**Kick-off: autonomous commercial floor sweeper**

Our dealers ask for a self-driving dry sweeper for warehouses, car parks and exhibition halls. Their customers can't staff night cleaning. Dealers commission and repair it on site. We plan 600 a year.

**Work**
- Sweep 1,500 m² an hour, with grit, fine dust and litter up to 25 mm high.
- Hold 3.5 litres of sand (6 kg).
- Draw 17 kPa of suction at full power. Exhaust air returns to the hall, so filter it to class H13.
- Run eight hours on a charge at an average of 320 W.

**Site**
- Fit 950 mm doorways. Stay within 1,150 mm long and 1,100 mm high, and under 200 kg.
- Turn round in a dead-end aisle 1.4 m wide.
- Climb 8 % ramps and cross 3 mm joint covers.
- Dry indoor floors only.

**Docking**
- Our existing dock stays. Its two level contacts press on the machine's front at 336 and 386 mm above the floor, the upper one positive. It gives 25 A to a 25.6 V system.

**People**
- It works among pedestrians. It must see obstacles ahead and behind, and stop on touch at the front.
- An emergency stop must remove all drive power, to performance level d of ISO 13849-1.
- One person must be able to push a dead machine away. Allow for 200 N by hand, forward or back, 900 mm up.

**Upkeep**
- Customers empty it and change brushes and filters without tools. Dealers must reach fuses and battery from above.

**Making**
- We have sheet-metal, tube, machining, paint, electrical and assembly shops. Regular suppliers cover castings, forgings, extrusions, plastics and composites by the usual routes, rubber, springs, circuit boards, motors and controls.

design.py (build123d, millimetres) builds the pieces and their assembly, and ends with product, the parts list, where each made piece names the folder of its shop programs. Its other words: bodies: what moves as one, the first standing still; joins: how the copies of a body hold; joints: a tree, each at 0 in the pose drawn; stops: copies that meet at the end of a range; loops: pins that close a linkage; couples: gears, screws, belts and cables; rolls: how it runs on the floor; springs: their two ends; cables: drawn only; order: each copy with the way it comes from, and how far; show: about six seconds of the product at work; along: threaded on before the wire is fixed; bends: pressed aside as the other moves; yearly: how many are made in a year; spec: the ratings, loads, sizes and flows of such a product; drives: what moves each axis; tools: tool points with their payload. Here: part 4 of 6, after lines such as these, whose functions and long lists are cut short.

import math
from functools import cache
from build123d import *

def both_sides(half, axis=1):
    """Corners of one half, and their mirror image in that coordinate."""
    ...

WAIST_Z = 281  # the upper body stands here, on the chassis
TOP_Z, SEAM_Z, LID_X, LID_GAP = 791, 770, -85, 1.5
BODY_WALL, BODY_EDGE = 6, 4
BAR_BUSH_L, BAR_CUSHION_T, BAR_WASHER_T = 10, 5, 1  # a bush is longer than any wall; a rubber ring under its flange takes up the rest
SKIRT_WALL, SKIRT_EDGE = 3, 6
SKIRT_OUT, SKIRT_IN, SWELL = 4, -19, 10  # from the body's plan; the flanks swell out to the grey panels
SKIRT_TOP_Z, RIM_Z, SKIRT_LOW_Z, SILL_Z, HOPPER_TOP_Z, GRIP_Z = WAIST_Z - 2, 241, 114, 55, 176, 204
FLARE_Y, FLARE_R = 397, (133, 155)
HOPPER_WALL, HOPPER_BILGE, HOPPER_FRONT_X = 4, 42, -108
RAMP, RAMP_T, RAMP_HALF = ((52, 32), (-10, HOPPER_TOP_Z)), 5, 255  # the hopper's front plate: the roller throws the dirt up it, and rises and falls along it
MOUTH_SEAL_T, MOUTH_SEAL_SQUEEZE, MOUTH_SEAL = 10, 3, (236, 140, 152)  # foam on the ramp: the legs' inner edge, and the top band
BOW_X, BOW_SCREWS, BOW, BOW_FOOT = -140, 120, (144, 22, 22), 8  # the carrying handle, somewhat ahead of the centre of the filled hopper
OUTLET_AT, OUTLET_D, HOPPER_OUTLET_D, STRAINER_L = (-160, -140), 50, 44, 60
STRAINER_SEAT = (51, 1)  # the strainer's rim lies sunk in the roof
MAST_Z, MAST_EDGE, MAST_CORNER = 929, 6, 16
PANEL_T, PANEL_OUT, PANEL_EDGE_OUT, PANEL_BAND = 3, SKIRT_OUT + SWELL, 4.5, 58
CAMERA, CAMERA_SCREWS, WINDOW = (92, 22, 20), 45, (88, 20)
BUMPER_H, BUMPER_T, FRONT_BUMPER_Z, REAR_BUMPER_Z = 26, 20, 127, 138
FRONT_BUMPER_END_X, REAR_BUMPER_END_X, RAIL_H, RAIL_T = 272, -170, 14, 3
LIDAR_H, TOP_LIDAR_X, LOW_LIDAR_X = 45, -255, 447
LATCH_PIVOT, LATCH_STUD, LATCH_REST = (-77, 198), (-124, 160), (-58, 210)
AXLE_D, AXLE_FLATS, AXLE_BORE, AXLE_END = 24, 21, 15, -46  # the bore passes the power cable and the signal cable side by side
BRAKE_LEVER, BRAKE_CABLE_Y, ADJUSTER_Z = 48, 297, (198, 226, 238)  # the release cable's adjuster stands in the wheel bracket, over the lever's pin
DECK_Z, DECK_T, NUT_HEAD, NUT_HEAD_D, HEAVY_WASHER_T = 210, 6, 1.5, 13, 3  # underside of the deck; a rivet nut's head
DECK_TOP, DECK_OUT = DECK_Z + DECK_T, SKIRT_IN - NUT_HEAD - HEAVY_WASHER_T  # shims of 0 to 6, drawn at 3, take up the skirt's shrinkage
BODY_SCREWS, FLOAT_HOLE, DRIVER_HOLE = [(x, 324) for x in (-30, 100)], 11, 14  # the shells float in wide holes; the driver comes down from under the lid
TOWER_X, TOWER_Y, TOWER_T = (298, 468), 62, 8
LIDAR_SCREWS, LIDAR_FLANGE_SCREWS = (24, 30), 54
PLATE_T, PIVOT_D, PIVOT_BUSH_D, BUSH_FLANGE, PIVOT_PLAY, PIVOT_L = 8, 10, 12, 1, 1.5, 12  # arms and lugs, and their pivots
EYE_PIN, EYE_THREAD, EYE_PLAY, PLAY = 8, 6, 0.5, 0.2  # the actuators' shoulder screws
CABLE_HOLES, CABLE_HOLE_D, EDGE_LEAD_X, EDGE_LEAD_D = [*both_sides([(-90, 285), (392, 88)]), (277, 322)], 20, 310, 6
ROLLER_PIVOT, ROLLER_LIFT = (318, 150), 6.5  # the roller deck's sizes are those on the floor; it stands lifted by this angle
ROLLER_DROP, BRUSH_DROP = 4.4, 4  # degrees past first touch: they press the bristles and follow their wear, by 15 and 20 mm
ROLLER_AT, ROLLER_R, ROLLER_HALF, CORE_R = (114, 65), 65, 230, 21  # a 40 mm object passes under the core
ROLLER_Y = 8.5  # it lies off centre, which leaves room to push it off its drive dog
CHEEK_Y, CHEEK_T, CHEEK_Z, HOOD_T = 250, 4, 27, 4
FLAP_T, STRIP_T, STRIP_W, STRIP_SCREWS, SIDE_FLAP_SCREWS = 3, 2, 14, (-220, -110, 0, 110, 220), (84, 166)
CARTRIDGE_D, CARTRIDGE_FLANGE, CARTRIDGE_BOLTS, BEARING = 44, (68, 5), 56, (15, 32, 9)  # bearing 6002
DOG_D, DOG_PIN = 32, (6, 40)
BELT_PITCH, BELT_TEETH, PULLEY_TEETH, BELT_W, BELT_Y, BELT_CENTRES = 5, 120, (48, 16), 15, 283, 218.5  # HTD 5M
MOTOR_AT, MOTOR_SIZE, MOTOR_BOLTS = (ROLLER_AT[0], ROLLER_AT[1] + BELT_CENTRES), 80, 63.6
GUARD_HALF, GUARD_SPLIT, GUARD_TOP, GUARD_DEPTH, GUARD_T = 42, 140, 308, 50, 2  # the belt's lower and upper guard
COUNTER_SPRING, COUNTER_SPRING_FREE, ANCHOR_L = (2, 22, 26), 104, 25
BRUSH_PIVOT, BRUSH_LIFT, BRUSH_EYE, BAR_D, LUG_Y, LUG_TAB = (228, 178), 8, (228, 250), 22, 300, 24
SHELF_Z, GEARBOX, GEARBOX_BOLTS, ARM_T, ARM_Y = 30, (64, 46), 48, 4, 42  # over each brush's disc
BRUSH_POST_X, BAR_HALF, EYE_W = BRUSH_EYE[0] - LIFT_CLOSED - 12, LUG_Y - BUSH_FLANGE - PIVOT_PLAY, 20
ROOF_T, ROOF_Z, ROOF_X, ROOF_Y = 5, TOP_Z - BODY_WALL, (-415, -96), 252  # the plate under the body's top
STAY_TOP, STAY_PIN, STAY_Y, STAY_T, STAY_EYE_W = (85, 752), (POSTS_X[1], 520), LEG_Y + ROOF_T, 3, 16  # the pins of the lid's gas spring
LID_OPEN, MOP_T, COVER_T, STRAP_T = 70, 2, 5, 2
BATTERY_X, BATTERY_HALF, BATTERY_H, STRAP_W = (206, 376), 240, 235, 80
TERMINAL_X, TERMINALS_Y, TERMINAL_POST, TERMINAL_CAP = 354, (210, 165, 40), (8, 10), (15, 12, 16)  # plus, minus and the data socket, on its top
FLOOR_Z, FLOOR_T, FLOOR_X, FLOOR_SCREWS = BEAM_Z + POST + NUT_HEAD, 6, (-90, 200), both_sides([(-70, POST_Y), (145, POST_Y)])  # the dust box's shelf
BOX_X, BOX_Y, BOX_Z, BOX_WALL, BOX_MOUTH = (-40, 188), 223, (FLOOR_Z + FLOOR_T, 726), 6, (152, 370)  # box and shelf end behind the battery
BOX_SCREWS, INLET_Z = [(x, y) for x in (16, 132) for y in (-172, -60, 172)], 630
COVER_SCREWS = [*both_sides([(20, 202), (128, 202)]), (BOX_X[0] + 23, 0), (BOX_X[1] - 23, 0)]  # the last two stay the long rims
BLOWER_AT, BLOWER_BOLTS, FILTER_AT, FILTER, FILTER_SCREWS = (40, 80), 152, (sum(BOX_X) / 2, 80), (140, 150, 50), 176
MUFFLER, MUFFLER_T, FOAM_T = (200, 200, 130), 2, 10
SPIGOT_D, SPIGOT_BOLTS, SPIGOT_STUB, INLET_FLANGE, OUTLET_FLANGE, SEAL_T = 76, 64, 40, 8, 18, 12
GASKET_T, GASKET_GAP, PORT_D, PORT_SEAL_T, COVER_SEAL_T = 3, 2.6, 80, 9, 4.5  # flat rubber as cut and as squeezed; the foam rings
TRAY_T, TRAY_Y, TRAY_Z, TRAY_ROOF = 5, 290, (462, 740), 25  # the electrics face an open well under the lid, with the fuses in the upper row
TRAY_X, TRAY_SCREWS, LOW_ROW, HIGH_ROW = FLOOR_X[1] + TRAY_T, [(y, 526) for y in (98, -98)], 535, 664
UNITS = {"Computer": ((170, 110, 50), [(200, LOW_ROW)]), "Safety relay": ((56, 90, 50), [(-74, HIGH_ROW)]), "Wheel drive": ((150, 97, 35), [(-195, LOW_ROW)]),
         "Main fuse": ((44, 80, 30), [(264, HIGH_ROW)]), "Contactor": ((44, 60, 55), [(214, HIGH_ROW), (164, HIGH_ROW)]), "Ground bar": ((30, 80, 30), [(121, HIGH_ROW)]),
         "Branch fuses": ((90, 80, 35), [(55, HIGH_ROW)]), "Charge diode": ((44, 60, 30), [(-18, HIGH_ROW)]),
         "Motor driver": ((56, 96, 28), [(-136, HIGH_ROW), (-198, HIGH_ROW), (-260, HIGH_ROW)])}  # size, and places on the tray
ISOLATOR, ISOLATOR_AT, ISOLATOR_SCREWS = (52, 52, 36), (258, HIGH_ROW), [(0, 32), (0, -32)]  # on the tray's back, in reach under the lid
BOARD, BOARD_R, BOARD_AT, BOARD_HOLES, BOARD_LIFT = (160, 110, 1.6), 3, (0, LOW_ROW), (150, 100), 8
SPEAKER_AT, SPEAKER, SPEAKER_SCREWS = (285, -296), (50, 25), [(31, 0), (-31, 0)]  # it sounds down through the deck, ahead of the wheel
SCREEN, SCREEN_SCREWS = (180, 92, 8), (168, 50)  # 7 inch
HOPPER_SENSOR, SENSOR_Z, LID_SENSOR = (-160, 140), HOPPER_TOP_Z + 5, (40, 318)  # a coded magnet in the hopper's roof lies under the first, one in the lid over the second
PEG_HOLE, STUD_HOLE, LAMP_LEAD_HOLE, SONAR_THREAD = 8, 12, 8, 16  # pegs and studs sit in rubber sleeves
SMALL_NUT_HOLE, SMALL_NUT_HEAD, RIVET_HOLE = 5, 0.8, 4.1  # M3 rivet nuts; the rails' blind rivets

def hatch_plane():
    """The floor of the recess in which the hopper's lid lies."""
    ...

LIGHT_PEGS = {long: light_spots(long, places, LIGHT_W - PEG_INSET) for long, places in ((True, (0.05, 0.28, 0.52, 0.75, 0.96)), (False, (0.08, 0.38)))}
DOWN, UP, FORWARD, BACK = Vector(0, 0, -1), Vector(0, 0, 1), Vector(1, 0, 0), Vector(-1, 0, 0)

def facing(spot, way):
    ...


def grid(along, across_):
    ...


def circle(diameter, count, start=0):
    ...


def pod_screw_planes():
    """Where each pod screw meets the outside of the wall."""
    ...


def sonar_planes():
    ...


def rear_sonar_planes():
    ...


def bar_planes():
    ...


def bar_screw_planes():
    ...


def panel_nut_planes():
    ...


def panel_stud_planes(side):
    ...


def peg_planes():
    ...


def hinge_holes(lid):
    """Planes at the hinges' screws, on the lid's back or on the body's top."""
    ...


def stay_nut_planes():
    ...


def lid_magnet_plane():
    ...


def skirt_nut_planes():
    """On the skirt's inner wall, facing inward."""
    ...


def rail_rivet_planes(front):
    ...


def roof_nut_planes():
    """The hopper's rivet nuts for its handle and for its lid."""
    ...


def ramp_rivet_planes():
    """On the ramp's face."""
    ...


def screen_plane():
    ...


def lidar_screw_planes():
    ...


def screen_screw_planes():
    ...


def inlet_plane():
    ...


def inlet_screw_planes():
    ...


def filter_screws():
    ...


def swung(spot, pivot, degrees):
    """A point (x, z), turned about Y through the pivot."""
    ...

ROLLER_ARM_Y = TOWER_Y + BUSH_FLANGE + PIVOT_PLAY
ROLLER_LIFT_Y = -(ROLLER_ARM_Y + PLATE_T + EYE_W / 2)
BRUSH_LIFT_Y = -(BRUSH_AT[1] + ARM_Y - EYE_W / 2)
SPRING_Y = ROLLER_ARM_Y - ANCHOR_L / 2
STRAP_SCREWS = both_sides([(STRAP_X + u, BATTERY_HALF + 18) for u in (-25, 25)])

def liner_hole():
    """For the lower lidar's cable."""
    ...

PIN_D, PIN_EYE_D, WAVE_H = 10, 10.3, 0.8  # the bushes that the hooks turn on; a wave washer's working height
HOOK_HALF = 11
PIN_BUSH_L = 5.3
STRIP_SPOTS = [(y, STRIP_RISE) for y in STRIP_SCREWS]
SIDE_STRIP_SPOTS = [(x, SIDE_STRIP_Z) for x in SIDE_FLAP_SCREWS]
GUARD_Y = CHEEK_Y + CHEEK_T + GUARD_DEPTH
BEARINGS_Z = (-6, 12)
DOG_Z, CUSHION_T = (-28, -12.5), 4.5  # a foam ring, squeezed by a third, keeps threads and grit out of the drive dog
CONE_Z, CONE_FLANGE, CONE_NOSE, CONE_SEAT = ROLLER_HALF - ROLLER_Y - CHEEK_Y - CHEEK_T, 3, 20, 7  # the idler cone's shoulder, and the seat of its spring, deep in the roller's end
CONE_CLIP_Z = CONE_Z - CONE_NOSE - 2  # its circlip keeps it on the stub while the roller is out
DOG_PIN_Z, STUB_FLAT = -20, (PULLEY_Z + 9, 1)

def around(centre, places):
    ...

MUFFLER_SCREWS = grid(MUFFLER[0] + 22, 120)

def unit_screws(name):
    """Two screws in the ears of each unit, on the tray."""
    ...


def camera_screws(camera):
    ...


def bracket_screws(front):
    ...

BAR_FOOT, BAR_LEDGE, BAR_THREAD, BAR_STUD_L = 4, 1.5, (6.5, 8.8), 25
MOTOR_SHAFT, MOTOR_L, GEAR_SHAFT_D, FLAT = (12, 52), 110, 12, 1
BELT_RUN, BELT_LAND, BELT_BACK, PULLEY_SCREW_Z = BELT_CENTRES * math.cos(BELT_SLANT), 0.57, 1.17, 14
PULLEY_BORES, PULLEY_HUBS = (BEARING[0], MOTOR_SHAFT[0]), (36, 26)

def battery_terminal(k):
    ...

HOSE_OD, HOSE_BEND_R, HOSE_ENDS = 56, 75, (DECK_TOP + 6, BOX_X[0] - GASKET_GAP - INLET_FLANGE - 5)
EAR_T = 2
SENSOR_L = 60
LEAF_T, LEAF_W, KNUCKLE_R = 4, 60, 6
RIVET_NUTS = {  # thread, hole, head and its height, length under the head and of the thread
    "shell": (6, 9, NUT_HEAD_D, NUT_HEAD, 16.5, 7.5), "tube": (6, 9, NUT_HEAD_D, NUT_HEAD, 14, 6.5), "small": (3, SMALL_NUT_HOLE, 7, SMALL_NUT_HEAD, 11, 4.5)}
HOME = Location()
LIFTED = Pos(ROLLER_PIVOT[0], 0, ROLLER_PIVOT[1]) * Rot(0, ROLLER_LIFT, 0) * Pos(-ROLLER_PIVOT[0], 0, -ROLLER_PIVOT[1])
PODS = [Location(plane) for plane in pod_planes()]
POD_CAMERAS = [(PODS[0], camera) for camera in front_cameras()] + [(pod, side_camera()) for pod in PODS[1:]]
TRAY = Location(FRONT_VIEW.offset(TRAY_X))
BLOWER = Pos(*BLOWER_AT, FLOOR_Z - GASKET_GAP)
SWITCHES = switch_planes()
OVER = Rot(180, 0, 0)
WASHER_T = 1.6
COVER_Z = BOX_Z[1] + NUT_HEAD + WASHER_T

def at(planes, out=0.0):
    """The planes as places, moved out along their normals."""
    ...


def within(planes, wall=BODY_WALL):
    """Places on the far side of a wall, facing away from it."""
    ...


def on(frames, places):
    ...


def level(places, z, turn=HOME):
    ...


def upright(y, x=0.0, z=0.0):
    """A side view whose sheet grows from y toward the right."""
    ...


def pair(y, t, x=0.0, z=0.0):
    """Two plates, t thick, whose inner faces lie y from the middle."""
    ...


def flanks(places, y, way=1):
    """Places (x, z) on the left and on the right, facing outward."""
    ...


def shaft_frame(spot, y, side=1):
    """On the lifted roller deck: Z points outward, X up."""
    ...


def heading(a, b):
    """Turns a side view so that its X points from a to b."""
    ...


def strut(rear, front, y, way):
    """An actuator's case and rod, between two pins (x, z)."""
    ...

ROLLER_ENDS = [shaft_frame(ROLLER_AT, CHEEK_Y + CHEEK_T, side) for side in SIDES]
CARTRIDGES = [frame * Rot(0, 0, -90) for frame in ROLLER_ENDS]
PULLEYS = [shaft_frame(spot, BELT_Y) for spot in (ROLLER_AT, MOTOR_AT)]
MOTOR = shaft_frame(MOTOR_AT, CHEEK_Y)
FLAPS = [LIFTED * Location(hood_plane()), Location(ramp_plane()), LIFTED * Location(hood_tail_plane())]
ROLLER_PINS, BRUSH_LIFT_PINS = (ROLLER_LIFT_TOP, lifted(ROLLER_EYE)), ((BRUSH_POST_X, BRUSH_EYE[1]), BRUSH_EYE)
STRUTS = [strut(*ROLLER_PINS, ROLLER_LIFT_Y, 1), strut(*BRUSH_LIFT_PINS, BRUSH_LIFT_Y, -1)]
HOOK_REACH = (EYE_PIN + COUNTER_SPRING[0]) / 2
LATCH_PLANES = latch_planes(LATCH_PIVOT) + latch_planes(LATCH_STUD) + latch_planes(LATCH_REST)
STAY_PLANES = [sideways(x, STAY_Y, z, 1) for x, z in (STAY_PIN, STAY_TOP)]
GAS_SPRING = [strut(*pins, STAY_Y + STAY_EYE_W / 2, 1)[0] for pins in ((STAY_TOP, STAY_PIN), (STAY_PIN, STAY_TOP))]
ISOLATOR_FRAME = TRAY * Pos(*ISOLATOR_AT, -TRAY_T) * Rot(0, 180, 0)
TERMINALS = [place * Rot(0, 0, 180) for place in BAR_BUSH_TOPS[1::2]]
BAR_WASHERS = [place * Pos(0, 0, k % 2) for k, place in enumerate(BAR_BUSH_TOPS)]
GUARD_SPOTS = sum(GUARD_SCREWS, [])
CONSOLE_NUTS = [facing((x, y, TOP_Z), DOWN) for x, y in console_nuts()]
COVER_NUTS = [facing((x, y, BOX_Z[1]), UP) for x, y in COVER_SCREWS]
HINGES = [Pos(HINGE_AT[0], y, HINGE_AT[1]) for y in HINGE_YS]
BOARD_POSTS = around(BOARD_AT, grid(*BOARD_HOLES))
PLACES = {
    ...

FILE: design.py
    "Idler cheek": [LIFTED * upright(-CHEEK_Y)],
    "Roller arm": on([LIFTED], pair(ROLLER_ARM_Y, PLATE_T)),
    "Front flap": FLAPS[:1],
    "Hood lip": FLAPS[2:],
    "Side flap": on([LIFTED], pair(CHEEK_Y - FLAP_T, FLAP_T)),
    "Long clamp strip": on(FLAPS[::2], [Pos(0, 0, FLAP_T)]),
    "Short clamp strip": on([LIFTED], pair(CHEEK_Y - FLAP_T - STRIP_T, STRIP_T)),
    "Flap screw": on(FLAPS, level(STRIP_SPOTS, FLAP_T + STRIP_T)) + on([LIFTED], flanks(SIDE_STRIP_SPOTS, CHEEK_Y - FLAP_T - STRIP_T, -1)),
    "Bearing cartridge": CARTRIDGES,
    "Cartridge screw": on(CARTRIDGES, level(circle(CARTRIDGE_BOLTS, 3, 90), CARTRIDGE_FLANGE[1])),
    "Bearing outer ring": on(ROLLER_ENDS, [Pos(0, 0, BEARINGS_Z[0] + k * BEARING[2]) for k in range(2)]),
    "Bearing inner ring": on(ROLLER_ENDS, [Pos(0, 0, BEARINGS_Z[0] + k * BEARING[2]) for k in range(2)]),
    "Bore circlip": on(ROLLER_ENDS, [Pos(0, 0, BEARINGS_Z[1])]),
    "Shaft circlip": on(ROLLER_ENDS, [Pos(0, 0, BEARINGS_Z[1])]) + [ROLLER_ENDS[1] * Pos(0, 0, CONE_CLIP_Z) * OVER],
    "Drive stub": ROLLER_ENDS[:1],
    "Idler stub": ROLLER_ENDS[1:],
    "Cross pin": on(ROLLER_ENDS[:1], [Location(facing((-DOG_PIN[1] / 2, 0, DOG_PIN_Z), FORWARD))]),
    "Idler cone": [ROLLER_ENDS[1] * Pos(0, 0, CONE_Z)],
    "Idler spring": [ROLLER_ENDS[1] * Pos(0, 0, CONE_Z - CONE_SEAT)],
    "Roller cushion": on(ROLLER_ENDS[:1], [Pos(0, 0, DOG_Z[1] - CUSHION_T)]),
    "Roller core": [shaft_frame(ROLLER_AT, ROLLER_Y)],
    "Roller bristles": [shaft_frame(ROLLER_AT, ROLLER_Y)],
    "Roller pulley": PULLEYS[:1],
    "Motor pulley": PULLEYS[1:],
    "Roller set screw": [PULLEYS[0] * Location(facing((PULLEY_BORES[0] / 2 - FLAT + 10, 0, PULLEY_SCREW_Z), FORWARD))],
    "Motor set screw": [PULLEYS[1] * Location(facing((PULLEY_BORES[1] / 2 - FLAT + 8, 0, PULLEY_SCREW_Z), FORWARD))],
    "Belt": PULLEYS[:1],
    "Roller motor": [MOTOR],
    "Roller motor shaft": [MOTOR],
    "Motor washer": on([MOTOR], level(grid(MOTOR_BOLTS, MOTOR_BOLTS), CHEEK_T)),
    "Motor screw": on([MOTOR], level(grid(MOTOR_BOLTS, MOTOR_BOLTS), CHEEK_T + 1)),
    "Guard spacer": on([LIFTED], flanks(GUARD_SPOTS, CHEEK_Y + CHEEK_T)[:4]),
    "Belt guard": [LIFTED],
    "Upper belt guard": [LIFTED],
    "Guard screw": on([LIFTED], flanks(GUARD_SPOTS, GUARD_Y + GUARD_T)[:4]),
    # Lifts
    "Pivot bush": flanks([ROLLER_PIVOT], ROLLER_ARM_Y, -1) + flanks([BRUSH_PIVOT], LUG_Y, -1),
    "Pivot screw": flanks([ROLLER_PIVOT], TOWER_Y) + flanks([BRUSH_PIVOT], BAR_HALF),
    "Pivot nut": flanks([ROLLER_PIVOT], TOWER_Y - TOWER_T, -1),
    "Actuator": [case for case, _ in STRUTS],
    "Actuator rod": [rod for _, rod in STRUTS],
    "Actuator pin": [upright(ROLLER_LIFT_Y + EYE_W / 2, *pin) for pin in ROLLER_PINS] + [upright(BRUSH_LIFT_Y - EYE_W / 2, *pin) * OVER for pin in BRUSH_LIFT_PINS],
    "Lever nut": [upright(BRUSH_LIFT_Y - EYE_W / 2 - ARM_T, *BRUSH_EYE)],
    "Spring anchor": [upright(ROLLER_ARM_Y, *pin) for pin in ROLLER_PINS],
    "Counter spring": [strut(*ROLLER_PINS, SPRING_Y, 1)[0] * Pos(0, 0, -HOOK_REACH)],
    # Air path
    "Outlet spigot": [Pos(*OUTLET_AT, DECK_Z)],
    "Outlet screw": level(around(OUTLET_AT, circle(SPIGOT_BOLTS, 3)), DECK_TOP),
    "Outlet seal": [Pos(*OUTLET_AT, DECK_Z - OUTLET_FLANGE - SEAL_T)],
    "Outlet shoe": [Pos(*OUTLET_AT, HOPPER_TOP_Z)],
    "Hose": [HOME],
    "Hose clamp": [Pos(*OUTLET_AT, HOSE_ENDS[0] + 8), Location(inlet_plane().offset(BOX_X[0] - HOSE_ENDS[1] + 8))],
    "Shelf": [Pos(0, 0, FLOOR_Z)],
    "Shelf screw": level(FLOOR_SCREWS, BOX_Z[0]),
    "Blower seal": [Pos(*BLOWER_AT, FLOOR_Z - GASKET_T)],
    "Port seal": [Pos(*BLOWER_AT, FLOOR_Z)],
    "Blower": [BLOWER],
    "Impeller": [BLOWER],
    "Blower washer": on([BLOWER], level(circle(BLOWER_BOLTS, 3), -5, OVER)),
    "Blower screw": on([BLOWER], level(circle(BLOWER_BOLTS, 3), -6, OVER)),
    "Muffler": [Pos(*BLOWER_AT, FLOOR_Z)],
    "Muffler foam": on([Pos(*BLOWER_AT, FLOOR_Z - MUFFLER[2] + 8)], pair(MUFFLER[1] / 2 - MUFFLER_T - FOAM_T, FOAM_T)),
    "Muffler washer": level(around(BLOWER_AT, MUFFLER_SCREWS), FLOOR_Z - MUFFLER_T, OVER),
    "Muffler screw": level(around(BLOWER_AT, MUFFLER_SCREWS), FLOOR_Z - MUFFLER_T - 0.8, OVER),
    "Dust box": [HOME],
    "Box screw": level(BOX_SCREWS, BOX_Z[0] + BOX_WALL + WASHER_T),
    "Inlet gasket": at([inlet_plane()]),
    "Inlet spigot": at([inlet_plane()], GASKET_GAP),
    "Inlet washer": within(inlet_screw_planes(), BOX_WALL),
    "Inlet screw": within(inlet_screw_planes(), BOX_WALL + 0.8),
    "Dust bag": [HOME],
    "Air filter": [Pos(*FILTER_AT, BOX_Z[0] + BOX_WALL)],
    "Filter thumb screw": level(filter_screws(), BOX_Z[0] + BOX_WALL + 5),
    "Cover seal": [Pos(0, 0, COVER_Z - COVER_SEAL_T)],
    "Box cover": [Pos(0, 0, COVER_Z)],
    "Cover nut": at(COVER_NUTS),
    "Cover spacer": at(COVER_NUTS, NUT_HEAD),
    "Cover thumb screw": level(COVER_SCREWS, COVER_Z + COVER_T),
    # Supply and control
    "Battery": [Pos(0, 0, DECK_TOP)],
    "Battery pad": [Pos(0, 0, DECK_TOP + BATTERY_H)],
    "Terminal fuse": [Pos(0, 0, DECK_TOP) * Location(battery_terminal(0))],
    "Battery strap": [HOME],
    "Strap screw": level(STRAP_SCREWS, DECK_TOP + STRAP_T),
    "Tray": [TRAY * Pos(0, 0, -TRAY_T)],
    "Tray screw": on([TRAY], level(TRAY_SCREWS, 0)),
    "Computer": on([TRAY], level(UNITS["Computer"][1], 0)),
    "Safety relay": on([TRAY], level(UNITS["Safety relay"][1], 0)),
    "Wheel drive": on([TRAY], level(UNITS["Wheel drive"][1], 0)),
    "Motor driver": on([TRAY], level(UNITS["Motor driver"][1], 0)),
    "Contactor": on([TRAY], level(UNITS["Contactor"][1], 0)),
    "Main fuse": on([TRAY], level(UNITS["Main fuse"][1], 0)),
    "Ground bar": on([TRAY], level(UNITS["Ground bar"][1], 0)),
    "Branch fuses": on([TRAY], level(UNITS["Branch fuses"][1], 0)),
    "Charge diode": on([TRAY], level(UNITS["Charge diode"][1], 0)),

    "Unit screw": on([TRAY], level([spot for name in UNITS for spot in unit_screws(name)], EAR_T)),
    "Isolator": [ISOLATOR_FRAME],
    "Isolator screw": on([ISOLATOR_FRAME], level(ISOLATOR_SCREWS, EAR_T)),
    "Power board": [TRAY * Pos(*BOARD_AT, BOARD_LIFT)],
    "Standoff": on([TRAY], level(BOARD_POSTS, 0)),
    "Board screw": on([TRAY], level(BOARD_POSTS, BOARD_LIFT + BOARD[2])),
    "Speaker": level([SPEAKER_AT], DECK_TOP),
    "Speaker screw": level(around(SPEAKER_AT, SPEAKER_SCREWS), DECK_TOP + EAR_T),
    "Liner grommet": at([liner_hole()]),
    "Grommet": level(CABLE_HOLES, DECK_TOP),
    "Lower lidar": [Pos(LOW_LIDAR_X, 0, DECK_TOP)],
    "Lower lidar screw": level(around((LOW_LIDAR_X, 0), grid(*LIDAR_SCREWS)), DECK_Z, OVER),
    "Hopper sensor": [Pos(*HOPPER_SENSOR, SENSOR_Z)],
    "Sensor nut": [Pos(*HOPPER_SENSOR, DECK_TOP), Pos(*HOPPER_SENSOR, DECK_Z) * OVER, Pos(*LID_SENSOR, SEAM_Z - BODY_WALL) * OVER, Pos(*HOPPER_SENSOR, HOPPER_TOP_Z - HOPPER_WALL) * OVER],
    # Skirt and hopper
    "Skirt": [HOME],
    "Skirt nut": at(skirt_nut_planes()),
    "Skirt shim": at(skirt_nut_planes(), NUT_HEAD),
    "Skirt washer": at(skirt_nut_planes(), SKIRT_IN - DECK_OUT + DECK_T),
    "Skirt screw": at(skirt_nut_planes(), SKIRT_IN - DECK_OUT + DECK_T + HEAVY_WASHER_T),
    "Hopper": [HOME],
    "Hopper lid": at([hatch_plane()]),
    "Roof nut": at(roof_nut_planes()),
    "Hatch washer": at(roof_nut_planes()[2:], NUT_HEAD),
    "Hatch thumb screw": at(roof_nut_planes()[2:], NUT_HEAD + WASHER_T),
    "Hopper handle": [Pos(BOW_X, 0, HOPPER_TOP_Z + NUT_HEAD)],
    "Handle screw": at(roof_nut_planes()[:2], NUT_HEAD + BOW_FOOT),
    "Hopper magnet": [Pos(*HOPPER_SENSOR, HOPPER_TOP_Z)],
    "Strainer": [Pos(*OUTLET_AT, HOPPER_TOP_Z - STRAINER_SEAT[1])],
    "Ramp": [FLAPS[1] * Pos(0, 0, -RAMP_T)],
    "Ramp rivet": at(ramp_rivet_planes()),
    "Mouth seal": [FLAPS[1] * Pos(0, 0, -RAMP_T - MOUTH_SEAL_T)],
    "Rear flap": FLAPS[1:2],
    "Mop holder": [FLAPS[1] * Pos(0, 0, FLAP_T)],
    "Mop pad": [HOME],
    "Front rail": [Pos(0, 0, FRONT_BUMPER_Z)],
    "Rear rail": [Pos(0, 0, REAR_BUMPER_Z)],
    "Front rail rivet": at(rail_rivet_planes(True)),
    "Rear rail rivet": at(rail_rivet_planes(False)),
    "Front bumper": [Pos(0, 0, FRONT_BUMPER_Z)],
    "Rear bumper": [Pos(0, 0, REAR_BUMPER_Z)],
    "Latch nut": at(LATCH_PLANES),
    "Pin bush": at(LATCH_PLANES, NUT_HEAD),
    "Latch screw": at(LATCH_PLANES, NUT_HEAD + PIN_BUSH_L),
    "Wave washer": at(LATCH_PLANES[:2], NUT_HEAD + STAY_T),
    "Latch hook": [place * heading(LATCH_PIVOT, LATCH_STUD) for place in pair(FLARE_Y + NUT_HEAD, STAY_T, *LATCH_PIVOT)],
    # Body
    "Body": [HOME],
    "Body screw": level(both_sides(BODY_SCREWS), WAIST_Z + BODY_WALL + HEAVY_WASHER_T),
    "Large washer": level(BOX_SCREWS, BOX_Z[0] + BOX_WALL),
    "Heavy washer": at(CONSOLE_NUTS[-2:], BODY_WALL) + level(both_sides(BODY_SCREWS), WAIST_Z + BODY_WALL),
    "Left panel": [HOME],
    "Right panel": [HOME],
    "Panel stud": at(panel_stud_planes(1) + panel_stud_planes(-1)),
    "Stud sleeve": within(panel_stud_planes(1) + panel_stud_planes(-1)),
    "Peg sleeve": within(peg_planes(), BODY_WALL + 0.3),
    "Panel nut": at(panel_nut_planes()),
    "Panel washer": at(panel_nut_planes(), PANEL_EDGE_OUT),
    "Panel screw": at(panel_nut_planes(), PANEL_EDGE_OUT + WASHER_T),
    "Left long light": [HOME],
    "Right long light": [HOME],
    "Left short light": [HOME],
    "Right short light": [HOME],
    "Left long lamp": [HOME],
    "Right long lamp": [HOME],
    "Left short lamp": [HOME],
    "Right short lamp": [HOME],
    "Front pod": PODS[:1],
    "Side pod": PODS[1:],
    "Pod screw": within(pod_screw_planes(), BODY_WALL + 0.1),
    "Camera": [pod * Location(camera) for pod, camera in POD_CAMERAS],
    "Camera screw": [pod * place for pod, camera in POD_CAMERAS for place in at(camera_screws(camera))],
    "Front camera bracket": PODS[:1],
    "Side camera bracket": PODS[1:],
    "Camera bracket screw": on(PODS[:1], at(bracket_screws(True))) + on(PODS[1:], at(bracket_screws(False))),
    "Sonar": at(sonar_planes() + rear_sonar_planes()),
    "Sonar nut": within(sonar_planes() + rear_sonar_planes(), BODY_WALL + 0.15),
    "Charging bar": at(bar_planes()),
    "Bar bush": within(bar_screw_planes(), BAR_BUSH_L),
    "Bar cushion": within(bar_screw_planes()),
    "Bar washer": BAR_WASHERS,
    "Bar stud": within(bar_screw_planes(), BAR_STUD_L - 5.5),
    "Bar nut": on(BAR_WASHERS, [Pos(0, 0, BAR_WASHER_T)]),
    "Ring terminal": TERMINALS,
    "Stop button": at(SWITCHES[:1]),
    "Stop head": at(SWITCHES[:1]),
    "Key switch": at(SWITCHES[1:2]),
    "Brake release": at(SWITCHES[2:]),
    "Switch nut": within(SWITCHES[:2]) + within(SWITCHES[2:], BODY_WALL + 0.1),
    "Lid sensor": [Pos(*LID_SENSOR, SEAM_Z)],
    # Console and lid
    "Console": [HOME],
    "Console nut": at(CONSOLE_NUTS),
    "Console spacer": at(CONSOLE_NUTS, NUT_HEAD),
    "Console screw": at(CONSOLE_NUTS[:-2], BODY_WALL + ROOF_T) + at(CONSOLE_NUTS[-2:], BODY_WALL + HEAVY_WASHER_T),
    "Small console nut": at(lidar_screw_planes() + screen_screw_planes()),
    "Upper lidar": [Pos(TOP_LIDAR_X, 0, MAST_Z + SMALL_NUT_HEAD)],
    "Upper lidar screw": at(lidar_screw_planes(), SMALL_NUT_HEAD + 3),
    "Screen": at([screen_plane()], SMALL_NUT_HEAD),
    "Screen screw": at(screen_screw_planes(), SMALL_NUT_HEAD + SCREEN[2]),
    "Lid": [HOME],
    "Lid nut": at(hinge_holes(True) + stay_nut_planes()),
    "Lid magnet": at([lid_magnet_plane()]),
    "Fixed leaf": HINGES,
    "Moving leaf": HINGES,
    "Lid screw": at(hinge_holes(True), NUT_HEAD + LEAF_T),
    "Gas spring": GAS_SPRING[:1],
    "Gas spring rod": GAS_SPRING[1:],
    "Stay bracket": [HOME],
    "Stay bracket screw": at(stay_nut_planes(), NUT_HEAD + STAY_T),
    "Stay screw": at(STAY_PLANES),
    "Stay nut": within(STAY_PLANES[1:], STAY_T),
    "Hinge screw": at(hinge_holes(False), LEAF_T),
}


# ---------------------------------------------------------------- what the pieces are
WHITE, GREY, TEAL, OPAL = "#e6e6ec plastic", "#96949c plastic", "#12b5a5 plastic", "#ffffff plastic"
HUB_MOTOR = "hub servo motor 200 x 64, 24 V 250 W, 15 N m, with encoder, thermistor and spring-applied brake with release lever; 24 mm hollow shaft, power cable 3 x 2.5 mm2 and signal cable"
CASTOR_UNIT = "swivel castor 75 mm, double ball race, polyurethane tread, 150 kg"
BRUSH_MOTOR = "brushless right-angle gear motor 24 V 60 W, 25:1, 120 rpm, 3 N m, with Hall sensors"
ROLLER_MOTOR = "brushless motor 80 mm, 24 V 200 W, 3000 rpm, 0.64 N m, with Hall sensors"
SIDE_BRUSH, ROLLER_BRUSH = "side brush 300 mm, tufted disc", "roller brush 130 x 460, tufted tube"
ACTUATOR = "electric linear actuator 24 V 30 W, 750 N, 10 mm/s, stroke 40, self-locking, with potentiometer, adjustable end switches and slotted rod eye"
TAIL_WHEEL = "ball-bearing roller 40 x 18 with stud M8 x 8, polyurethane tread, 60 kg"
GAS_SPRING_UNIT = "friction gas spring 15/6, 440 long, stroke 150, 50 N, holds at any height"
BLOWER_UNIT = "brushless vacuum motor 24 V 400 W, 28000 rpm, 17 kPa, with impeller and driver"
SEALED_BEARING = "deep-groove ball bearing 6002-2RS, 15 x 32 x 9"
STOP, HINGE = "emergency stop switch, one-piece body for a 22 mm hole, 2 NC, 24 V 3 A", "cranked hinge 60 wide, with stainless pin"


def made(material, finish):
    return {"material": material, "finish": finish}


def steel():
    return made("mild steel S235", "black paint")


def thread(d, pitch, start, end, male=False):
    return {"male": male, "d": d, "pitch": pitch, "from": list(start), "to": list(end)}


def bought(name, material, finish, grams, threads=()):
    return {"bought": name, "material": material, "finish": finish, "grams": grams, **({"threads": threads} if threads else {})}


def thumb_screw(d, length, grams):
    return bought(f"knurled thumb screw M{d} x {length}, with collar", "stainless steel 303", "stainless steel", grams, [thread(d, {6: 1, 8: 1.25}[d], (0, 0, 0), (0, 0, -length), True)])


def shoulder_screw(d, length, size, pitch, tail, grams):
    return bought(f"shoulder screw {d} x {length}, M{size}, ISO 7379, 12.9", "alloy steel 12.9", "blackened steel", grams, [thread(size, pitch, (0, 0, 0), (0, 0, -tail), True)])


def pulley(small, grams):
    tapped = thread(5, 0.8, (PULLEY_BORES[small] / 2, 0, PULLEY_SCREW_Z), (PULLEY_HUBS[small] / 2, 0, PULLEY_SCREW_Z))
    return bought(f"timing pulley HTD 5M, {PULLEY_TEETH[small]} teeth, 15 mm belt, bore {PULLEY_BORES[small]}", "aluminium 6061", "aluminium", grams, [tapped])


def rivet_nut(kind, grip, grams):
    d, *_, length, tapped = RIVET_NUTS[kind]
    return bought(f"blind rivet nut M{d}, flat head, knurled, grip {grip}", "steel", "zinc steel", grams, [thread(d, {3: 0.5, 6: 1}[d], (0, 0, tapped - length), (0, 0, -length))])


def blind_rivet(length, stack):
    return {**bought(f"pop rivet 4 x {length}, dome head, for a stack of {stack}", "aluminium", "aluminium", 0.8), "set": True}


def spring_pin(length, grams):
    return bought(f"slotted spring pin ISO 8752 6 x {length}, heavy duty", "spring steel", "blackened spring steel", grams)


RIVET_NUT, SKIRT_RIVET_NUT = rivet_nut("shell", "3 to 6", 4.7), rivet_nut("shell", "2 to 5", 4.7)
LARGE_WASHER = bought("large or penny washer ISO7093 M6, 18 x 1.6, zinc steel", "steel", "zinc steel", 2.8)
HEAVY_WASHER = bought("heavy penny washer M6, 24 x 3, zinc steel", "steel", "zinc steel", 10)
LONG_LAMP = bought("addressable RGB COB LED strip 8 wide, side-bending, 12 V 6 W, cut to length", "polyurethane", "white plastic", 14)
SHORT_LAMP = bought("addressable RGB COB LED strip 8 wide, side-bending, 12 V 1 W, cut to length", "polyurethane", "white plastic", 3)
SWITCH_THREAD = [thread(22, 1.5, (0, 0, 0), (0, 0, -18), True)]
PIECES = {
    # Frame
    "Deck": steel(),
    "Castor tower": steel(),
    "Slot liner": steel(),
    "Skirt tab": steel(),
    "Pivot lug": steel(),
    "Roller lift post": steel(),
    "Brush lift post": steel(),
    "Hopper hanger": steel(),
    "Throat roof": steel(),
    "Throat side": steel(),
    "Cheek felt": made("felt", "grey felt"),
    "Post": steel(),
    "Prop tube": steel(),
    "Beam": steel(),
    "Roof plate": steel(),
    "Roof leg": steel(),
    "Leg washer": LARGE_WASHER,
    "Leg screw": {"bought": "ISO7380 M6x25"},
    "Battery stop": steel(),
    "Frame nut": rivet_nut("tube", "0.5 to 3", 4.3),
    "Tail cover": made("aluminium 5052-H32", "aluminium"),
    "Tail screw": {"bought": "ISO7380 M4x8"},
    # Wheels
    "Wheel bracket": made("structural steel S355", "black paint"),
    "Bracket bolt": {"bought": "ISO4762 M8x14"},
    "Hub stator": bought(HUB_MOTOR, "steel", "zinc steel", 3900, [thread(AXLE_D, 1.5, (0, 0, -12), (0, 0, AXLE_END), True)]),
    "Hub rotor": bought(HUB_MOTOR, "aluminium", "#1d1d20 paint", 2600),
    "Tyre": bought(HUB_MOTOR, "polyurethane", "#1a1a1c plastic", 520),
    "Axle nut": {"bought": "ISO4035 M24x1.5"},
    "Cable adjuster": bought("Bowden cable adjuster M6 x 28, for a 5 mm sheath", "steel", "zinc steel", 9, [thread(6, 1, (0, 0, 0), (0, 0, ADJUSTER_Z[0] - ADJUSTER_Z[1]), True)]),
    "Adjuster nut": {"bought": "ISO4035 M6"},
    "Castor plate": bought(CASTOR_UNIT, "steel", "blackened steel", 480),
    "Castor fork": bought(CASTOR_UNIT, "steel", "blackened steel", 340),
    "Castor wheel": bought(CASTOR_UNIT, "polyurethane", "black plastic", 330),
    "Castor bolt": {"bought": "ISO7380 M8x12"},
    "Tail wheel stud": bought(TAIL_WHEEL, "steel", "zinc steel", 22, [thread(8, 1.25, (0, 0, 0), (0, 0, -PLATE_T), True)]),
    "Tail wheel": bought(TAIL_WHEEL, "polyurethane", "black plastic", 42),
    # Side brushes
    "Lift bar": steel(),
    "Left brush arm": steel(),
    "Right brush arm": steel(),
    "Brush motor": bought(BRUSH_MOTOR, "aluminium", "black paint", 1850, [thread(5, 0.8, (x, y, 0), (x, y, 11)) for x, y in grid(GEARBOX_BOLTS, GEARBOX_BOLTS)]),
    "Brush motor shaft": bought(BRUSH_MOTOR, "steel", "steel", 55),
    "Gearbox screw": {"bought": "ISO7380 M5x12"},
    "Brush hub": made("aluminium 6061-T6", "black anodised aluminium"),
    "Drive pin": spring_pin(12, 1.7),
    "Hub set screw": {"bought": "ISO4026 M5x10"},
    "Brush disc": bought(SIDE_BRUSH, "PP", "black plastic", 270),
    "Bristles": bought(SIDE_BRUSH, "nylon bristle", TEAL, 160),
    "Brush thumb screw": thumb_screw(8, 20, 58),
    # Roller deck
    "Roller hood": steel(),
    "Motor cheek": steel(),
    "Idler cheek": steel(),
    "Roller arm": steel(),
    "Front flap": made("rubber NR", "black rubber"),
    "Hood lip": made("rubber NR", "black rubber"),
    "Side flap": made("rubber NR", "black rubber"),
    "Long clamp strip": steel(),
    "Short clamp strip": steel(),
    "Flap screw": {"bought": "ISO7380 M4x10"},
    "Bearing cartridge": made("aluminium 6061-T6", "aluminium"),
    "Cartridge screw": {"bought": "ISO4762 M4x10"},
    "Bearing outer ring": bought(SEALED_BEARING, "steel", "steel", 21),
    "Bearing inner ring": bought(SEALED_BEARING, "steel", "steel", 9),
    "Bore circlip": bought("retaining ring for a 32 mm bore, DIN 472", "spring steel", "blackened spring steel", 2.3),
    "Shaft circlip": bought("retaining ring for a 15 mm shaft, DIN 471", "spring steel", "blackened spring steel", 0.7),
    "Drive stub": made("steel C45", "zinc steel"),
    "Idler stub": made("steel C45", "zinc steel"),
    "Cross pin": spring_pin(DOG_PIN[1], 5.6),
    "Idler cone": made("acetal (POM)", "black plastic"),
    "Idler spring": made("spring steel", "zinc steel"),
    "Roller cushion": made("foam", "black foam"),
    "Roller core": bought(ROLLER_BRUSH, "PP", "black plastic", 250),
    "Roller bristles": bought(ROLLER_BRUSH, "nylon bristle", TEAL, 430),
    "Roller pulley": pulley(False, 225),
    "Motor pulley": pulley(True, 28),
    "Roller set screw": {"bought": "ISO4026 M5x10"},
    "Motor set screw": {"bought": "ISO4026 M5x8"},
    "Belt": {**bought("timing belt round-tooth 5 mm, 15 wide, endless, 600 long, 120 teeth", "rubber", "black rubber", 31), "flexible": True},
    "Roller motor": bought(ROLLER_MOTOR, "aluminium", "black paint", 2250, [thread(5, 0.8, (x, y, 0), (x, y, -12)) for x, y in grid(MOTOR_BOLTS, MOTOR_BOLTS)]),
    "Roller motor shaft": bought(ROLLER_MOTOR, "steel", "steel", 130),
    "Motor washer": {"bought": "ISO7089 M5"},
    "Motor screw": {"bought": "ISO4762 M5x14"},
    "Guard spacer": bought("steel spacer M4, 50 long, with stud", "steel", "zinc steel", 18, [thread(4, 0.7, (0, 0, 0), (0, 0, -6), True), thread(4, 0.7, (0, 0, GUARD_DEPTH), (0, 0, GUARD_DEPTH - 8))]),
    "Belt guard": steel(),
    "Upper belt guard": steel(),
    "Guard screw": {"bought": "ISO7380 M4x8"},
    # Lifts
    "Pivot bush": bought("flanged plain bush 10 x 12 x 7, flange 18, plastic", "acetal (POM)", "grey plastic", 0.6),
    "Pivot screw": shoulder_screw(PIVOT_D, PIVOT_L, 8, 1.25, 13, 21),
    "Pivot nut": {"bought": "ISO4035 M8"},
    "Actuator": bought(ACTUATOR, "aluminium", "aluminium", 670),
    "Actuator rod": bought(ACTUATOR, "stainless steel", "chrome", 217),
    "Actuator pin": shoulder_screw(EYE_PIN, EYE_W, EYE_THREAD, 1, 11, 15),
    "Lever nut": {"bought": "ISO7040 M6"},
    "Spring anchor": shoulder_screw(EYE_PIN, ANCHOR_L, EYE_THREAD, 1, 11, 17),
    "Counter spring": made("spring steel", "zinc steel"),
    # Air path
    "Outlet spigot": made("aluminium 6061-T6", "aluminium"),
    "Outlet screw": {"bought": "ISO7380 M4x16"},
    "Outlet seal": made("foam", "black foam"),
    "Outlet shoe": made("aluminium 6061-T6", "aluminium"),
    "Hose": {**bought("antistatic suction hose, 50 mm bore, wire-reinforced", "TPU", "grey plastic", 320), "flexible": True},
    "Hose clamp": {**bought("worm-drive hose clip 40-60, 9 wide", "stainless steel", "stainless steel", 17), "flexible": True},
    "Shelf": steel(),
    "Shelf screw": {"bought": "ISO7380 M6x25"},
    "Blower seal": made("rubber EPDM", "black rubber"),
    "Port seal": made("foam", "black foam"),
    "Blower": bought(BLOWER_UNIT, "aluminium", "aluminium", 1700),
    "Impeller": bought(BLOWER_UNIT, "aluminium", "aluminium", 250),
    "Blower washer": {"bought": "ISO7089 M5"},
    "Blower screw": {"bought": "ISO7380 M5x14"},
    "Muffler": steel(),
    "Muffler foam": made("foam", "grey foam"),
    "Muffler washer": {"bought": "ISO7089 M4"},
    "Muffler screw": {"bought": "ISO7380 M4x8"},
    "Dust box": made("HDPE", "dark grey plastic"),
    "Box screw": {"bought": "ISO7380 M6x14"},
    "Inlet gasket": made("rubber EPDM", "black rubber"),
    "Inlet spigot": made("aluminium 6061-T6", "aluminium"),
    "Inlet washer": {"bought": "ISO7089 M4"},
    "Inlet screw": {"bought": "ISO7380 M4x16"},
    "Dust bag": bought("dust bag, multilayer fleece with collar, 50 mm", "fabric", "white fabric", 70),
    "Air filter": bought("HEPA H13 filter cassette 140 x 150 x 50, with gasket", "PP", "white plastic", 190),
    "Filter thumb screw": thumb_screw(6, 20, 30),
    "Cover seal": made("foam", "black foam"),
    "Box cover": made("aluminium 5052-H32", "aluminium"),
    "Cover nut": RIVET_NUT,
    "Cover spacer": {"bought": "ISO7089 M6"},
    "Cover thumb screw": thumb_screw(6, 25, 31),
    # Supply and control
    "Battery": bought("LiFePO4 battery 25.6 V 100 Ah with BMS, protection and thermistor; its coulomb counter reports charge, current and temperature over RS485", "steel", "#2a3f66 paint", 26000,
                      [thread(TERMINAL_POST[0], 1.25, battery_terminal(0).origin, battery_terminal(0).offset(TERMINAL_POST[1]).origin, True)]),
    "Battery pad": made("foam", "black foam"),
    "Terminal fuse": bought("fuse 125 A 58 V for an M8 post, with nut and insulating cap", "PA6", "red plastic", 35, [thread(TERMINAL_POST[0], 1.25, (0, 0, 0), (0, 0, TERMINAL_POST[1]))]),
    "Battery strap": steel(),
    "Strap screw": {"bought": "ISO7380 M6x10"},
    "Tray": made("aluminium 5052-H32", "aluminium"),
    "Tray screw": {"bought": "ISO7380 M8x12"},
    "Computer": bought("fanless navigation computer 24 V 40 W with ignition input, IMU, radio, CAN, RS485 and 30 W of sensor supplies", "aluminium", "black paint", 1250),
    "Safety relay": bought("safety relay 24 V 3 W, PL d, with two-channel stop input, 8k2 edge input, feedback loop and two outputs", "PA6", "yellow plastic", 280),
    "Wheel drive": bought("dual servo drive 24 V, 2 x 15 A, 30 A peak, CANopen, two brake outputs", "aluminium", "black paint", 450),
    "Motor driver": bought("brushless motor driver 24 V 15 A, 25 A peak, RS485", "aluminium", "black paint", 210),
    "Contactor": bought("sealed DC contactor 100 A, coil 24 V 6 W, with precharge and mirror contact", "PA6", "black plastic", 330),
    "Main fuse": bought("fuse 100 A 32 V in a covered holder with distribution studs and branch fuses of 40 A and 7.5 A", "PA6", "black plastic", 150),
    "Ground bar": bought("covered busbar 150 A with studs", "PA6", "black plastic", 120),
    "Branch fuses": bought("covered fuse block 32 V with minus bus, blade fuses 3 x 7.5 A and 2 x 25 A", "PA6", "black plastic", 190),
    "Charge diode": bought("ideal diode module 60 V 50 A", "aluminium", "black paint", 110),
    "Unit screw": {"bought": "ISO7380 M4x8"},
    "Isolator": bought("rotary battery isolator 48 V 150 A, with covered studs", "PA6", "red plastic", 190),
    "Isolator screw": {"bought": "ISO7380 M4x6"},
    "Power board": made("FR4", "green plastic"),
    "Standoff": bought("brass board spacer M3, 8 high, with stud", "brass", "brass", 1.7, [thread(3, 0.5, (0, 0, 0), (0, 0, -6), True), thread(3, 0.5, (0, 0, BOARD_LIFT), (0, 0, BOARD_LIFT - 6))]),
    "Board screw": {"bought": "ISO7380 M3x6"},
    "Speaker": bought("boxed loudspeaker 8 ohm 5 W", "ABS", "black plastic", 60),
    "Speaker screw": {"bought": "ISO7380 M4x8"},
    "Liner grommet": bought("cable grommet for a 10 mm hole in 4 mm sheet", "rubber", "black rubber", 0.5),
    "Grommet": bought("cable grommet for a 20 mm hole in 6 mm plate", "rubber", "black rubber", 2),
    "Lower lidar": bought("2D lidar 270 degrees, 5 V 2 W", "ABS", "black plastic", 130, [thread(3, 0.5, (x, y, 0), (x, y, 7)) for x, y in grid(*LIDAR_SCREWS)]),
    "Lower lidar screw": {"bought": "ISO7380 M3x12"},
    "Hopper sensor": bought("coded magnetic switch M12, 12 V, NPN output, sure to switch within 8 mm", "brass", "chrome", 30, [thread(12, 1, (0, 0, 0), (0, 0, SENSOR_L), True)]),
    "Sensor nut": {"bought": "ISO4035 M12x1"},
    # Skirt and hopper
    "Skirt": made("HDPE", WHITE),
    "Skirt nut": SKIRT_RIVET_NUT,
    "Skirt shim": HEAVY_WASHER,
    "Skirt washer": HEAVY_WASHER,
    "Skirt screw": {"bought": "ISO7380 M6x30"},
    "Hopper": made("HDPE", WHITE),
    "Hopper lid": made("aluminium 5052-H32", "aluminium"),
    "Roof nut": RIVET_NUT,
    "Hatch washer": LARGE_WASHER,
    "Hatch thumb screw": thumb_screw(6, 20, 30),
    "Hopper handle": bought("bridge handle, 120 between centres, 22 high, for M6", "PA6-GF30", "black plastic", 45),
    "Handle screw": {"bought": "ISO7380 M6x25"},
    "Hopper magnet": bought("coded magnet M12 with flange, for the magnetic switch", "PBT", "red plastic", 12, [thread(12, 1, (0, 0, 0), (0, 0, -24), True)]),
    "Strainer": bought("snap-in strainer basket for a 44 mm hole, 60 long", "PP", "black plastic", 9),
    "Ramp": made("aluminium 5052-H32", "aluminium"),
    "Ramp rivet": blind_rivet(14, RAMP_T + HOPPER_WALL),
    "Mouth seal": made("foam", "black foam"),
    "Rear flap": made("rubber NR", "black rubber"),
    "Mop holder": made("stainless steel 304", "stainless steel"),
    "Mop pad": bought("dry mop pad 490 x 105 x 6, microfibre on foam, hook-and-loop hem", "foam", "grey foam", 45),
    "Front rail": made("aluminium 6063-T6", "aluminium"),
    "Rear rail": made("aluminium 6063-T6", "aluminium"),
    "Front rail rivet": blind_rivet(10, RAIL_T + SKIRT_WALL),
    "Rear rail rivet": blind_rivet(12, RAIL_T + HOPPER_WALL),
    "Front bumper": bought("safety edge 26 x 20 with contact strip and 8k2 end resistor, cut to length", "rubber EPDM", "#2c303a rubber", 460),
    "Rear bumper": bought("hollow fender profile 26 x 20, cut to length", "rubber EPDM", "#2c303a rubber", 520),
    "Latch nut": SKIRT_RIVET_NUT,
    "Pin bush": made("stainless steel 303", "stainless steel"),
    "Latch screw": {"bought": "ISO7380 M6x25", "finish": "stainless steel"},
    "Wave washer": {**bought("wave spring washer 10 x 16 x 0.2, for 10 mm shaft, 30 N", "spring steel", "stainless steel", 0.2), "flexible": True},
    "Latch hook": made("stainless steel 304", "stainless steel"),
    # Body
    "Body": made("HDPE", WHITE),
    "Body screw": {"bought": "ISO7380 M6x16"},
    "Large washer": LARGE_WASHER,
    "Heavy washer": HEAVY_WASHER,
    "Left panel": made("ABS", GREY),
    "Right panel": made("ABS", GREY),
    "Panel stud": made("acrylic", "clear"),
    "Stud sleeve": bought("ribbed rubber socket for an 8 mm stud, 12 mm hole", "rubber EPDM", "black rubber", 0.6),
    "Peg sleeve": bought("ribbed rubber socket for a 5 mm peg, 8 mm hole", "rubber EPDM", "grey rubber", 0.3),
    "Panel nut": RIVET_NUT,
    "Panel washer": {"bought": "ISO7089 M6", "finish": "blackened steel"},
    "Panel screw": {"bought": "ISO7380 M6x25", "finish": "blackened steel"},
    "Left long light": made("acrylic", OPAL),
    "Right long light": made("acrylic", OPAL),
    "Left short light": made("acrylic", OPAL),
    "Right short light": made("acrylic", OPAL),
    "Left long lamp": LONG_LAMP,
    "Right long lamp": LONG_LAMP,
    "Left short lamp": SHORT_LAMP,
    "Right short lamp": SHORT_LAMP,
    "Front pod": made("ABS", WHITE),
    "Side pod": made("ABS", WHITE),
    "Pod screw": {"bought": "TAPPING 3.5x16"},
    "Camera": bought("stereo depth camera, USB 5 V 2 W", "aluminium", "#15161a paint", 70, [thread(3, 0.5, (x, 0, -CAMERA[2]), (x, 0, 6 - CAMERA[2])) for x in (CAMERA_SCREWS / 2, -CAMERA_SCREWS / 2)]),
    "Camera screw": {"bought": "ISO7380 M3x6"},
    "Front camera bracket": made("aluminium 5052-H32", "aluminium"),
    "Side camera bracket": made("aluminium 5052-H32", "aluminium"),
    "Camera bracket screw": {"bought": "TAPPING 3.5x9.5"},
    "Sonar": bought("ultrasonic sensor M16, 5 V, with flange", "ABS", "black plastic", 12, [thread(SONAR_THREAD, 1, (0, 0, 0), (0, 0, -20), True)]),
    "Sonar nut": {"bought": "ISO4035 M16x1"},
    "Charging bar": made("copper", "copper"),
    "Bar bush": made("brass C360", "brass"),
    "Bar cushion": made("rubber EPDM", "black rubber"),
    "Bar washer": bought("conical spring washer DIN 6796 for M4, 4.3 x 9 x 1, pressed flat", "spring steel", "zinc steel", 0.4),
    "Bar stud": {"bought": f"ROD M4x{BAR_STUD_L}", "finish": "brass"},
    "Bar nut": {"bought": "ISO4032 M4", "finish": "brass"},
    "Ring terminal": bought("insulated cable lug, eye 4.3, for 6 mm2", "copper", "tin", 1.7),
    "Stop button": bought(STOP, "PA6", "yellow plastic", 42, SWITCH_THREAD),
    "Stop head": bought(STOP, "PA6", "red plastic", 14),
    "Key switch": bought("key switch, one-piece body for a 22 mm hole, 1 NO, 24 V 3 A", "zinc alloy", "dark grey paint", 56, SWITCH_THREAD),
    "Brake release": bought("squeeze grip for a 22 mm hole, with spring return and no lock, two Bowden cables and a safety switch, 2 NC, positive opening, 24 V 3 A", "aluminium", "black paint", 220, SWITCH_THREAD),
    "Switch nut": bought("ring nut M22 x 1.5", "PA6", "grey plastic", 3, [thread(22, 1.5, (0, 0, 0), (0, 0, 6))]),
    "Lid sensor": bought("coded magnetic switch M12 with flange, 12 V, NPN output, sure to switch within 8 mm", "PBT", "black plastic", 10, [thread(12, 1, (0, 0, 0), (0, 0, -24), True)]),
    # Console and lid
    "Console": made("HDPE", WHITE),
    "Console nut": RIVET_NUT,
    "Console spacer": bought("steel spacer sleeve 6.4 x 13, 4.5 long", "steel", "zinc steel", 3.5),
    "Console screw": {"bought": "ISO7380 M6x30"},
    "Small console nut": rivet_nut("small", "2 to 3.5", 1),
    "Upper lidar": bought("2D lidar 360 degrees, 5 V 3 W", "ABS", "black plastic", 170),
    "Upper lidar screw": {"bought": "ISO7380 M3x16", "finish": "blackened steel"},
    "Screen": bought("touch screen 7 inch, 12 V 4 W", "glass", "black plastic", 260),
    "Screen screw": {"bought": "ISO7380 M3x20"},
    "Lid": made("HDPE", WHITE),
    "Lid nut": RIVET_NUT,
    "Lid magnet": bought("coded permanent magnet in a countersunk snap-in case for a 12 mm hole", "PBT", "red plastic", 5),
    "Fixed leaf": bought(HINGE, "zinc", "white paint", 85),
    "Moving leaf": bought(HINGE, "zinc", "white paint", 45),
    "Lid screw": {"bought": "ISO10642 M6x25"},
    "Gas spring": bought(GAS_SPRING_UNIT, "steel", "black paint", 115),
    "Gas spring rod": bought(GAS_SPRING_UNIT, "steel", "chrome", 65),
    "Stay bracket": steel(),
    "Stay bracket screw": {"bought": "ISO7380 M6x20"},
    "Stay screw": shoulder_screw(EYE_PIN, STAY_EYE_W, EYE_THREAD, 1, 11, 13),
    "Stay nut": {"bought": "ISO7040 M6"},
    "Hinge screw": {"bought": "ISO7380 M5x16"},
}
for piece_name, entry in PIECES.items():
    if "bought" not in entry:
        entry["folder"] = piece_name.lower().replace(" ", "_")


# ---------------------------------------------------------------- bodies, joins and joints
def copies(*names):
    """All copies of these pieces; a name that ends in a number is one copy."""
    return [copy for name in names for copy in ([f"{name}-{k + 1}" for k in range(len(PLACES[name]))] if name in PLACES else [name])]


def some(name, *numbers):
    return [f"{name}-{k}" for k in numbers]


def place_of(copy):
    name, number = copy.rsplit("-", 1)
    return PLACES[name][int(number) - 1]


def xyz(vector):
    return [round(v, 4) + 0.0 for v in Vector(vector)]


def axis_of(copy):
    return Plane(place_of(copy)).z_dir


def join(how, base, *names):
    return [[copy, base, how] for copy in copies(*names)]


def each(how, firsts, seconds):
    return [[a, b, how] for a, b in zip(firsts, seconds)]


DECK_FLAP_SCREWS, RAMP_FLAP_SCREWS = some("Flap screw", *range(1, 6), *range(11, 20)), some("Flap screw", *range(6, 11))

BODIES = {
    "chassis": ["Deck-1"],
    "left wheel": ["Hub rotor-1", "Tyre-1"],
    "right wheel": ["Hub rotor-2", "Tyre-2"],
    "castor fork": ["Castor fork-1"],
    "castor wheel": ["Castor wheel-1"],
    "left tail wheel": ["Tail wheel-1"], "right tail wheel": ["Tail wheel-2"],
    "brush carrier": copies("Lift bar", "Left brush arm", "Right brush arm", "Brush motor", "Gearbox screw", "Pivot screw-3", "Pivot screw-4", "Actuator pin-4", "Lever nut"),
    **{name: [f"{piece}-{k}" for piece in ("Brush motor shaft", "Brush hub", "Hub set screw", "Brush disc", "Bristles", "Brush thumb screw")] + some("Drive pin", *range(3 * k - 2, 3 * k + 1))
       for k, name in ((1, "left brush"), (2, "right brush"))},
    "roller deck": copies("Roller hood", "Motor cheek", "Idler cheek", "Roller arm", "Front flap", "Hood lip", "Side flap", "Long clamp strip", "Short clamp strip", *DECK_FLAP_SCREWS, "Spring anchor-2",
                          "Bearing cartridge", "Cartridge screw", "Bearing outer ring", "Bore circlip", "Roller motor", "Motor washer", "Motor screw", "Belt", "Guard spacer", "Belt guard", "Upper belt guard", "Guard screw", "Pivot bush-1", "Pivot bush-2", "Actuator pin-2"),
    "roller": copies("Drive stub", "Idler stub", "Cross pin", "Idler cone", "Idler spring", "Roller cushion", "Bearing inner ring", "Shaft circlip", "Roller core", "Roller bristles", "Roller pulley", "Roller set screw"),
    "roller rotor": copies("Roller motor shaft", "Motor pulley", "Motor set screw"),
    "roller actuator": ["Actuator-1"], "roller rod": ["Actuator rod-1"],
    "brush actuator": ["Actuator-2"], "brush rod": ["Actuator rod-2"],
    "impeller": ["Impeller-1"],
    "hopper": copies("Hopper", "Hopper lid", "Roof nut", "Hatch washer", "Hatch thumb screw", "Hopper handle", "Handle screw", "Hopper magnet", "Sensor nut-4", "Strainer",
                     "Ramp", "Ramp rivet", "Mouth seal", "Rear flap", "Mop holder", "Mop pad", *RAMP_FLAP_SCREWS, "Rear rail", "Rear rail rivet", "Rear bumper") + [f"{piece}-{k}" for piece in ("Latch nut", "Pin bush", "Latch screw") for k in (3, 4)],
    "left hook": ["Latch hook-1"], "right hook": ["Latch hook-2"],
    "lid": copies("Lid", "Lid nut", "Lid magnet", "Moving leaf", "Lid screw", "Stay bracket", "Stay bracket screw", "Stay screw-2", "Stay nut"),
    "gas spring": ["Gas spring-1"], "gas spring rod": ["Gas spring rod-1"],
    "stop head": ["Stop head-1"],
}

JOINS = [  # the welds are MIG fillets; screws in tapped metal and in rivet nuts go in with medium thread lock, thumb screws with a locking patch
    *join("weld", "Deck-1", "Castor tower", "Slot liner", "Skirt tab", "Pivot lug", "Roller lift post", "Brush lift post", "Hopper hanger", "Post", "Prop tube", "Battery stop", "Throat roof", "Throat side"),
    *join("weld", "Throat roof-1", "Throat side"),
    *join("weld", "Roof plate-1", "Roof leg"),
    *each("weld", copies("Beam"), copies("Prop tube")), *each("weld", copies("Beam"), some("Post", 2, 3)),
    *join("weld", "Lift bar-1", "Left brush arm", "Right brush arm"),
    *join("weld", "Roller hood-1", "Motor cheek", "Idler cheek", "Roller arm"),
    *each("press", copies("Pivot bush"), copies("Roller arm", "Pivot lug")),
    *each("press", copies("Drive pin"), some("Brush hub", 1, 1, 1, 2, 2, 2)), *join("press", "Drive stub-1", "Cross pin"),
    *each("press", copies("Bearing inner ring"), 2 * ["Drive stub-1"] + 2 * ["Idler stub-1"]),
    *each("snap", copies("Shaft circlip"), copies("Drive stub", "Idler stub", "Idler stub")), *each("snap", copies("Bore circlip"), copies("Bearing cartridge")),
    *join("glue", "Mop holder-1", "Mop pad"),  # it clings by hook-and-loop tape, and peels off by hand
    *join("glue", "Outlet seal-1", "Outlet spigot", "Outlet shoe"), *join("glue", "Muffler-1", "Muffler foam"), *join("glue", "Box cover-1", "Cover seal", "Cover spacer"),
    *join("glue", "Drive stub-1", "Roller cushion"), *join("glue", "Shelf-1", "Port seal"), *join("glue", "Ramp-1", "Mouth seal"), *each("glue", copies("Cheek felt"), copies("Throat side")),  # self-adhesive foam and felt
    *join("glue", "Battery strap-1", "Battery pad"), *join("glue", "Front rail-1", "Front bumper"), *join("glue", "Rear rail-1", "Rear bumper"),
    *join("snap", "Hopper-1", "Strainer"), *join("snap", "Lid-1", "Lid magnet"),
    *join("snap", "Deck-1", "Grommet"), *join("snap", "Slot liner-1", "Liner grommet"), *join("clamp", "Hose-1", "Hose clamp"), *join("press", "Hose-1", "Outlet spigot", "Inlet spigot"), *join("press", "Inlet spigot-1", "Dust bag"),
    *join("crimp", "Skirt-1", "Skirt nut", *some("Latch nut", 1, 2, 5, 6), "Front rail rivet"), *join("crimp", "Hopper-1", "Latch nut-3", "Latch nut-4", "Roof nut", "Rear rail rivet", "Ramp rivet"), *join("crimp", "Body-1", "Panel nut"),
    *join("crimp", "Console-1", "Console nut", "Small console nut"), *join("crimp", "Lid-1", "Lid nut"), *join("crimp", "Dust box-1", "Cover nut"),
    *each("crimp", copies("Frame nut"), some("Post", 1, 1, 2, 2, 4, 4, 3, 3) + some("Beam", 1, 1, 2, 2)),
    *each("glue", copies("Panel stud"), 2 * ["Left panel-1"] + 2 * ["Right panel-1"]),
    *[[f"{side} {kind} lamp-1", f"{side} {kind} light-1", "glue"] for side in ("Left", "Right") for kind in ("long", "short")],  # with clear adhesive
    *join("press", "Body-1", "Peg sleeve", "Stud sleeve"), *each("press", copies("Panel stud"), copies("Stud sleeve")),
    *each("press", [f"{side} {kind} light-1" for side in ("Left", "Right") for kind in ("long", "short") for _ in LIGHT_PEGS[kind == "long"]], copies("Peg sleeve")),
]


def hinge(name, base, moves, spot, axis, **more):
    return {"name": name, "type": "hinge", "on": base, "moves": moves, "at": xyz(spot), "axis": xyz(axis), **more}


def spindle(name, base, moves, copy, **more):
    """A hinge about the Z axis of that copy."""
    return hinge(name, base, moves, place_of(copy).position, axis_of(copy), **more)


def slide(name, base, moves, spot, axis, span, **more):
    return {**hinge(name, base, moves, spot, axis, range=span, **more), "type": "slide"}


def pin_at(spot, y=0.0):
    return spot[0], y, spot[1]


def stroke(pins, pivot, degrees):
    return round(math.dist(pins[0], swung(pins[1], pivot, degrees)) - math.dist(*pins), 1)


LEFTWARD, HOPPER_OUT = (0, 1, 0), 440
TO_STUD, TO_REST = (Vector(*spot) - Vector(*LATCH_PIVOT) for spot in (LATCH_STUD, LATCH_REST))
HOOK_OPEN = round(360 - TO_STUD.get_angle(TO_REST) - math.degrees(math.asin((HOOK_HALF + PIN_D / 2) / TO_REST.length)), 1)
ROLLER_TOUCH, ROLLER_STROKE = (stroke(ROLLER_PINS, ROLLER_PIVOT, angle) for angle in (-ROLLER_LIFT, -ROLLER_LIFT - ROLLER_DROP))
BRUSH_UP, BRUSH_DOWN = (stroke(BRUSH_LIFT_PINS, BRUSH_PIVOT, angle) for angle in (-BRUSH_LIFT, BRUSH_DROP))
